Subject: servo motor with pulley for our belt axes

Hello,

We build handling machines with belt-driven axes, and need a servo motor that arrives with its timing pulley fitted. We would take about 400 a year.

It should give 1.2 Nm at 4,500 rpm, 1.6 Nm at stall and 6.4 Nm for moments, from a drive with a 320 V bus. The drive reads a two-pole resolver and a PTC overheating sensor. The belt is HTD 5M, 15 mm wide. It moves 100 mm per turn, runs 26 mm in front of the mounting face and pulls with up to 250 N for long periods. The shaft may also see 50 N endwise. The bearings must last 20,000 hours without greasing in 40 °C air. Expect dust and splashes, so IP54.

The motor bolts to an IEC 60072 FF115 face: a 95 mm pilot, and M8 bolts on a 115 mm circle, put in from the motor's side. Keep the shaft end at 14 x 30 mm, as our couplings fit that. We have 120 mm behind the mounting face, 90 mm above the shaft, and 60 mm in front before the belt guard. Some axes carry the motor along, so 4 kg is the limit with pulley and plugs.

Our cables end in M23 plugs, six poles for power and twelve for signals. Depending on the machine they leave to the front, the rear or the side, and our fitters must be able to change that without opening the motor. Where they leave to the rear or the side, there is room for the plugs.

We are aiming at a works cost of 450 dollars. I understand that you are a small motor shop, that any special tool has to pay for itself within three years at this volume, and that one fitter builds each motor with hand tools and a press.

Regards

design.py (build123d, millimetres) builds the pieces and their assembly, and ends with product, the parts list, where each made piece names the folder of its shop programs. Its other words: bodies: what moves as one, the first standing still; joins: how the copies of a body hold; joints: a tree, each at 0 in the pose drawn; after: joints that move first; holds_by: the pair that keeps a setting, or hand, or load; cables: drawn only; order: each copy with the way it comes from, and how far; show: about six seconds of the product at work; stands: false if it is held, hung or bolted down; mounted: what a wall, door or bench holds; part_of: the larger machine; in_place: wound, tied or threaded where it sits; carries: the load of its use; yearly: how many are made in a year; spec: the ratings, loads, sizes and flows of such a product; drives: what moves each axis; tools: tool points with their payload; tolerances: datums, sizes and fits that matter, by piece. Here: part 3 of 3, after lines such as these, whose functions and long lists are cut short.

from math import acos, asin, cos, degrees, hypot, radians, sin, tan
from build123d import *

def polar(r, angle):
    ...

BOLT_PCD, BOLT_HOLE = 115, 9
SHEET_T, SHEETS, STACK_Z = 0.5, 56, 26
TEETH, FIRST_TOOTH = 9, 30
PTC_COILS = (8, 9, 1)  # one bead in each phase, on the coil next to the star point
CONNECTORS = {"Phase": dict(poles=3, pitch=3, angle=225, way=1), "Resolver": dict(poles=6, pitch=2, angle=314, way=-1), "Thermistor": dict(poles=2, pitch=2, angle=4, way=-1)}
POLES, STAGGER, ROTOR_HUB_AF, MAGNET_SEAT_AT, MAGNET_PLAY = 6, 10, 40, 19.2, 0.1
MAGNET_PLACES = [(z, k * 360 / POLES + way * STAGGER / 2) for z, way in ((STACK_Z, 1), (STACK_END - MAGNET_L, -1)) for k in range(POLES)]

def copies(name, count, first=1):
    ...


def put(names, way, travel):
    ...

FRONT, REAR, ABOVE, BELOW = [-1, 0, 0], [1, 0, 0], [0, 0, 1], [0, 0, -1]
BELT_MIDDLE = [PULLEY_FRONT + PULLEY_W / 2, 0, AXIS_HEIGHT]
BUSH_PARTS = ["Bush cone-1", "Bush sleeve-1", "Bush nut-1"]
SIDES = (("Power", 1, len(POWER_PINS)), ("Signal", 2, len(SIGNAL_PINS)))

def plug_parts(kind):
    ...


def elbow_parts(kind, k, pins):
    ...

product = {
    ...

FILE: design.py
    "order": [
        {"group": "stator", "steps": [
            {"put": ["Lamination-1"]}, *[put(name, REAR, 5) for name in copies("Lamination", SHEETS - 1, 2)],
            put(copies("Slot liner", TEETH), REAR, 36), put("End cap-1", FRONT, 10), put("End cap-2", REAR, 10),
            {"put": copies("Coil", TEETH), "in_place": "wound"}, put(copies("Slot wedge", TEETH), REAR, 45),
            put([*copies("Thermistor", len(PTC_COILS)), *copies("Thermistor sleeve", len(PTC_COILS))], REAR, 8)]},
        {"group": "core", "steps": [{"put": ["Rotor hub-1"]}, put(copies("Hub pin", 2), REAR, 16), put("Rotor hub-2", REAR, 16)]},
        {"group": "flange", "steps": [
            {"put": ["Flange-1"]}, put(["Front inner ring-1", "Front outer ring-1"], FRONT, 25), put("Bore circlip-1", FRONT, 12),
            put(copies("Guide pin", 2), REAR, 24), put("Flange O-ring-1", REAR, 14)]},
        # Each magnet drops into a pocket between two ribs and a ring. The rotor is balanced once its bandage has cured.
        # Both bearings are then pressed on by their inner rings, the front one through the open seat of the seal.
        {"group": "rotor", "steps": [
            {"put": ["Shaft-1"]}, put("Balancing ring-1", REAR, 76), put("@core", REAR, 74),
            put("Balancing ring-2", REAR, 45), *[put(name, [0, *polar(1, a)], 8) for name, (_, a) in zip(copies("Magnet", 2 * POLES), MAGNET_PLACES)],
            {"put": ["Bandage-1"], "in_place": "wound"}, put(["Rear inner ring-1", "Rear outer ring-1"], REAR, 42), put("Key-1", [0, 1, 0], 10),
            put("@flange", FRONT, 78), put("Shaft circlip-1", FRONT, 40), put("Shaft seal-1", FRONT, 40)]},
        {"group": "shield", "steps": [{"put": ["Rear shield-1"]}, put("Wave washer-1", FRONT, 16), put("Shield O-ring-1", FRONT, 18)]},
        {"group": "pulley", "steps": [{"put": ["Pulley-1"]}, put("Pulley rim-1", FRONT, 12), put("Pulley rim-2", REAR, 6), put(BUSH_PARTS, FRONT, 34)]},
        *[{"group": f"{kind} plug", "steps": [{"put": plug_parts(kind)}, put(f"{kind} cable stub-1", FRONT, 45)]} for kind, *_ in SIDES],
        {"put": ["Housing-1"]},
        put("@stator", REAR, 60), put("Set screw-1", BELOW, 14),
        # The shield goes on before the rotor is in the housing, so that the stator's two sockets and their leads are passed through its window in sight.
        put("Dowel-1", REAR, 10), put("@shield", REAR, 42), put(copies("Tie screw", 4), REAR, 38),
        # The rotor enters tail first: the guide pins carry its flange end, and the rear balancing ring leads in the stator's bore until the rear bearing has found its seat.
        put("@rotor", FRONT, 92), put(copies("Flange screw", 4), FRONT, 24),
        put(copies("Base O-ring", 2), ABOVE, 5),
        # Each base is screwed on, and its elbow is wired on the bench and snapped in, plugs first. The screws come out again through the elbow's flutes.
        put([*copies("Receptacle base", 2), *copies("Friction sleeve", 2)], ABOVE, 10), put(copies("Base screw", 8), ABOVE, 15),
        *[put(elbow_parts(*side), ABOVE, 12) for side in SIDES],
        put(["Resolver stator-1", "Resolver rotor-1"], REAR, 30), put("Resolver nut-1", REAR, 14),
        put(copies("Resolver clamp", 3), REAR, 26), put(copies("Clamp screw", 3), REAR, 33),
        put("Earth lug-1", REAR, 26), put("Lock washer-1", REAR, 26), put("Earth screw-1", REAR, 33),
        put([f"{name} socket-1" for name in CONNECTORS], REAR, 26), put(copies("Socket screw", len(CONNECTORS)), REAR, 33),
        put([f"{name} plug-1" for name in CONNECTORS], REAR, 24),
        put("Cover O-ring-1", REAR, 5), put("Cover-1", REAR, 8), put(copies("Cover screw", 4), REAR, 16),
        put("Rating label-1", [0, 1, 0], 5),
        put("@pulley", FRONT, 28),
        put("@Power plug", FRONT, 20), put("@Signal plug", FRONT, 20),
        {"put": ["Marker tie-1", "Cable tie-1"], "in_place": "tied"},
    ],
    "show": [
        {"move": {"shaft": 360}, "seconds": 1.2}, {"move": {"shaft": 180}, "seconds": 0.6}, {"move": {"shaft": 1260}, "seconds": 1.6},
        {"move": {"power swivel": 135, "signal swivel": 135}, "seconds": 1.2}, {"move": {"power swivel": 0, "signal swivel": 0, "shaft": 0}, "seconds": 1.6},
    ],
    "carries": [{"on": ["Pulley-1"], "newtons": 250}],
    "stands": False, "mounted": ["Flange-1"], "part_of": "belt-driven machine axis",
    "spec": {"grams": 3200, "volts": 320, "watts": 570, "ip": 54, "mates": [["Flange-1", f"PCD {BOLT_PCD}"]],
             # At peak torque the belt pulls with 400 N for moments.
             "loads": [{"joint": "shaft", "newton_metres": 6.4}, {"on": "Pulley-1", "newtons": 400, "way": BELOW, "at": BELT_MIDDLE}, {"on": "Pulley-1", "newtons": 50, "way": REAR}]},
}
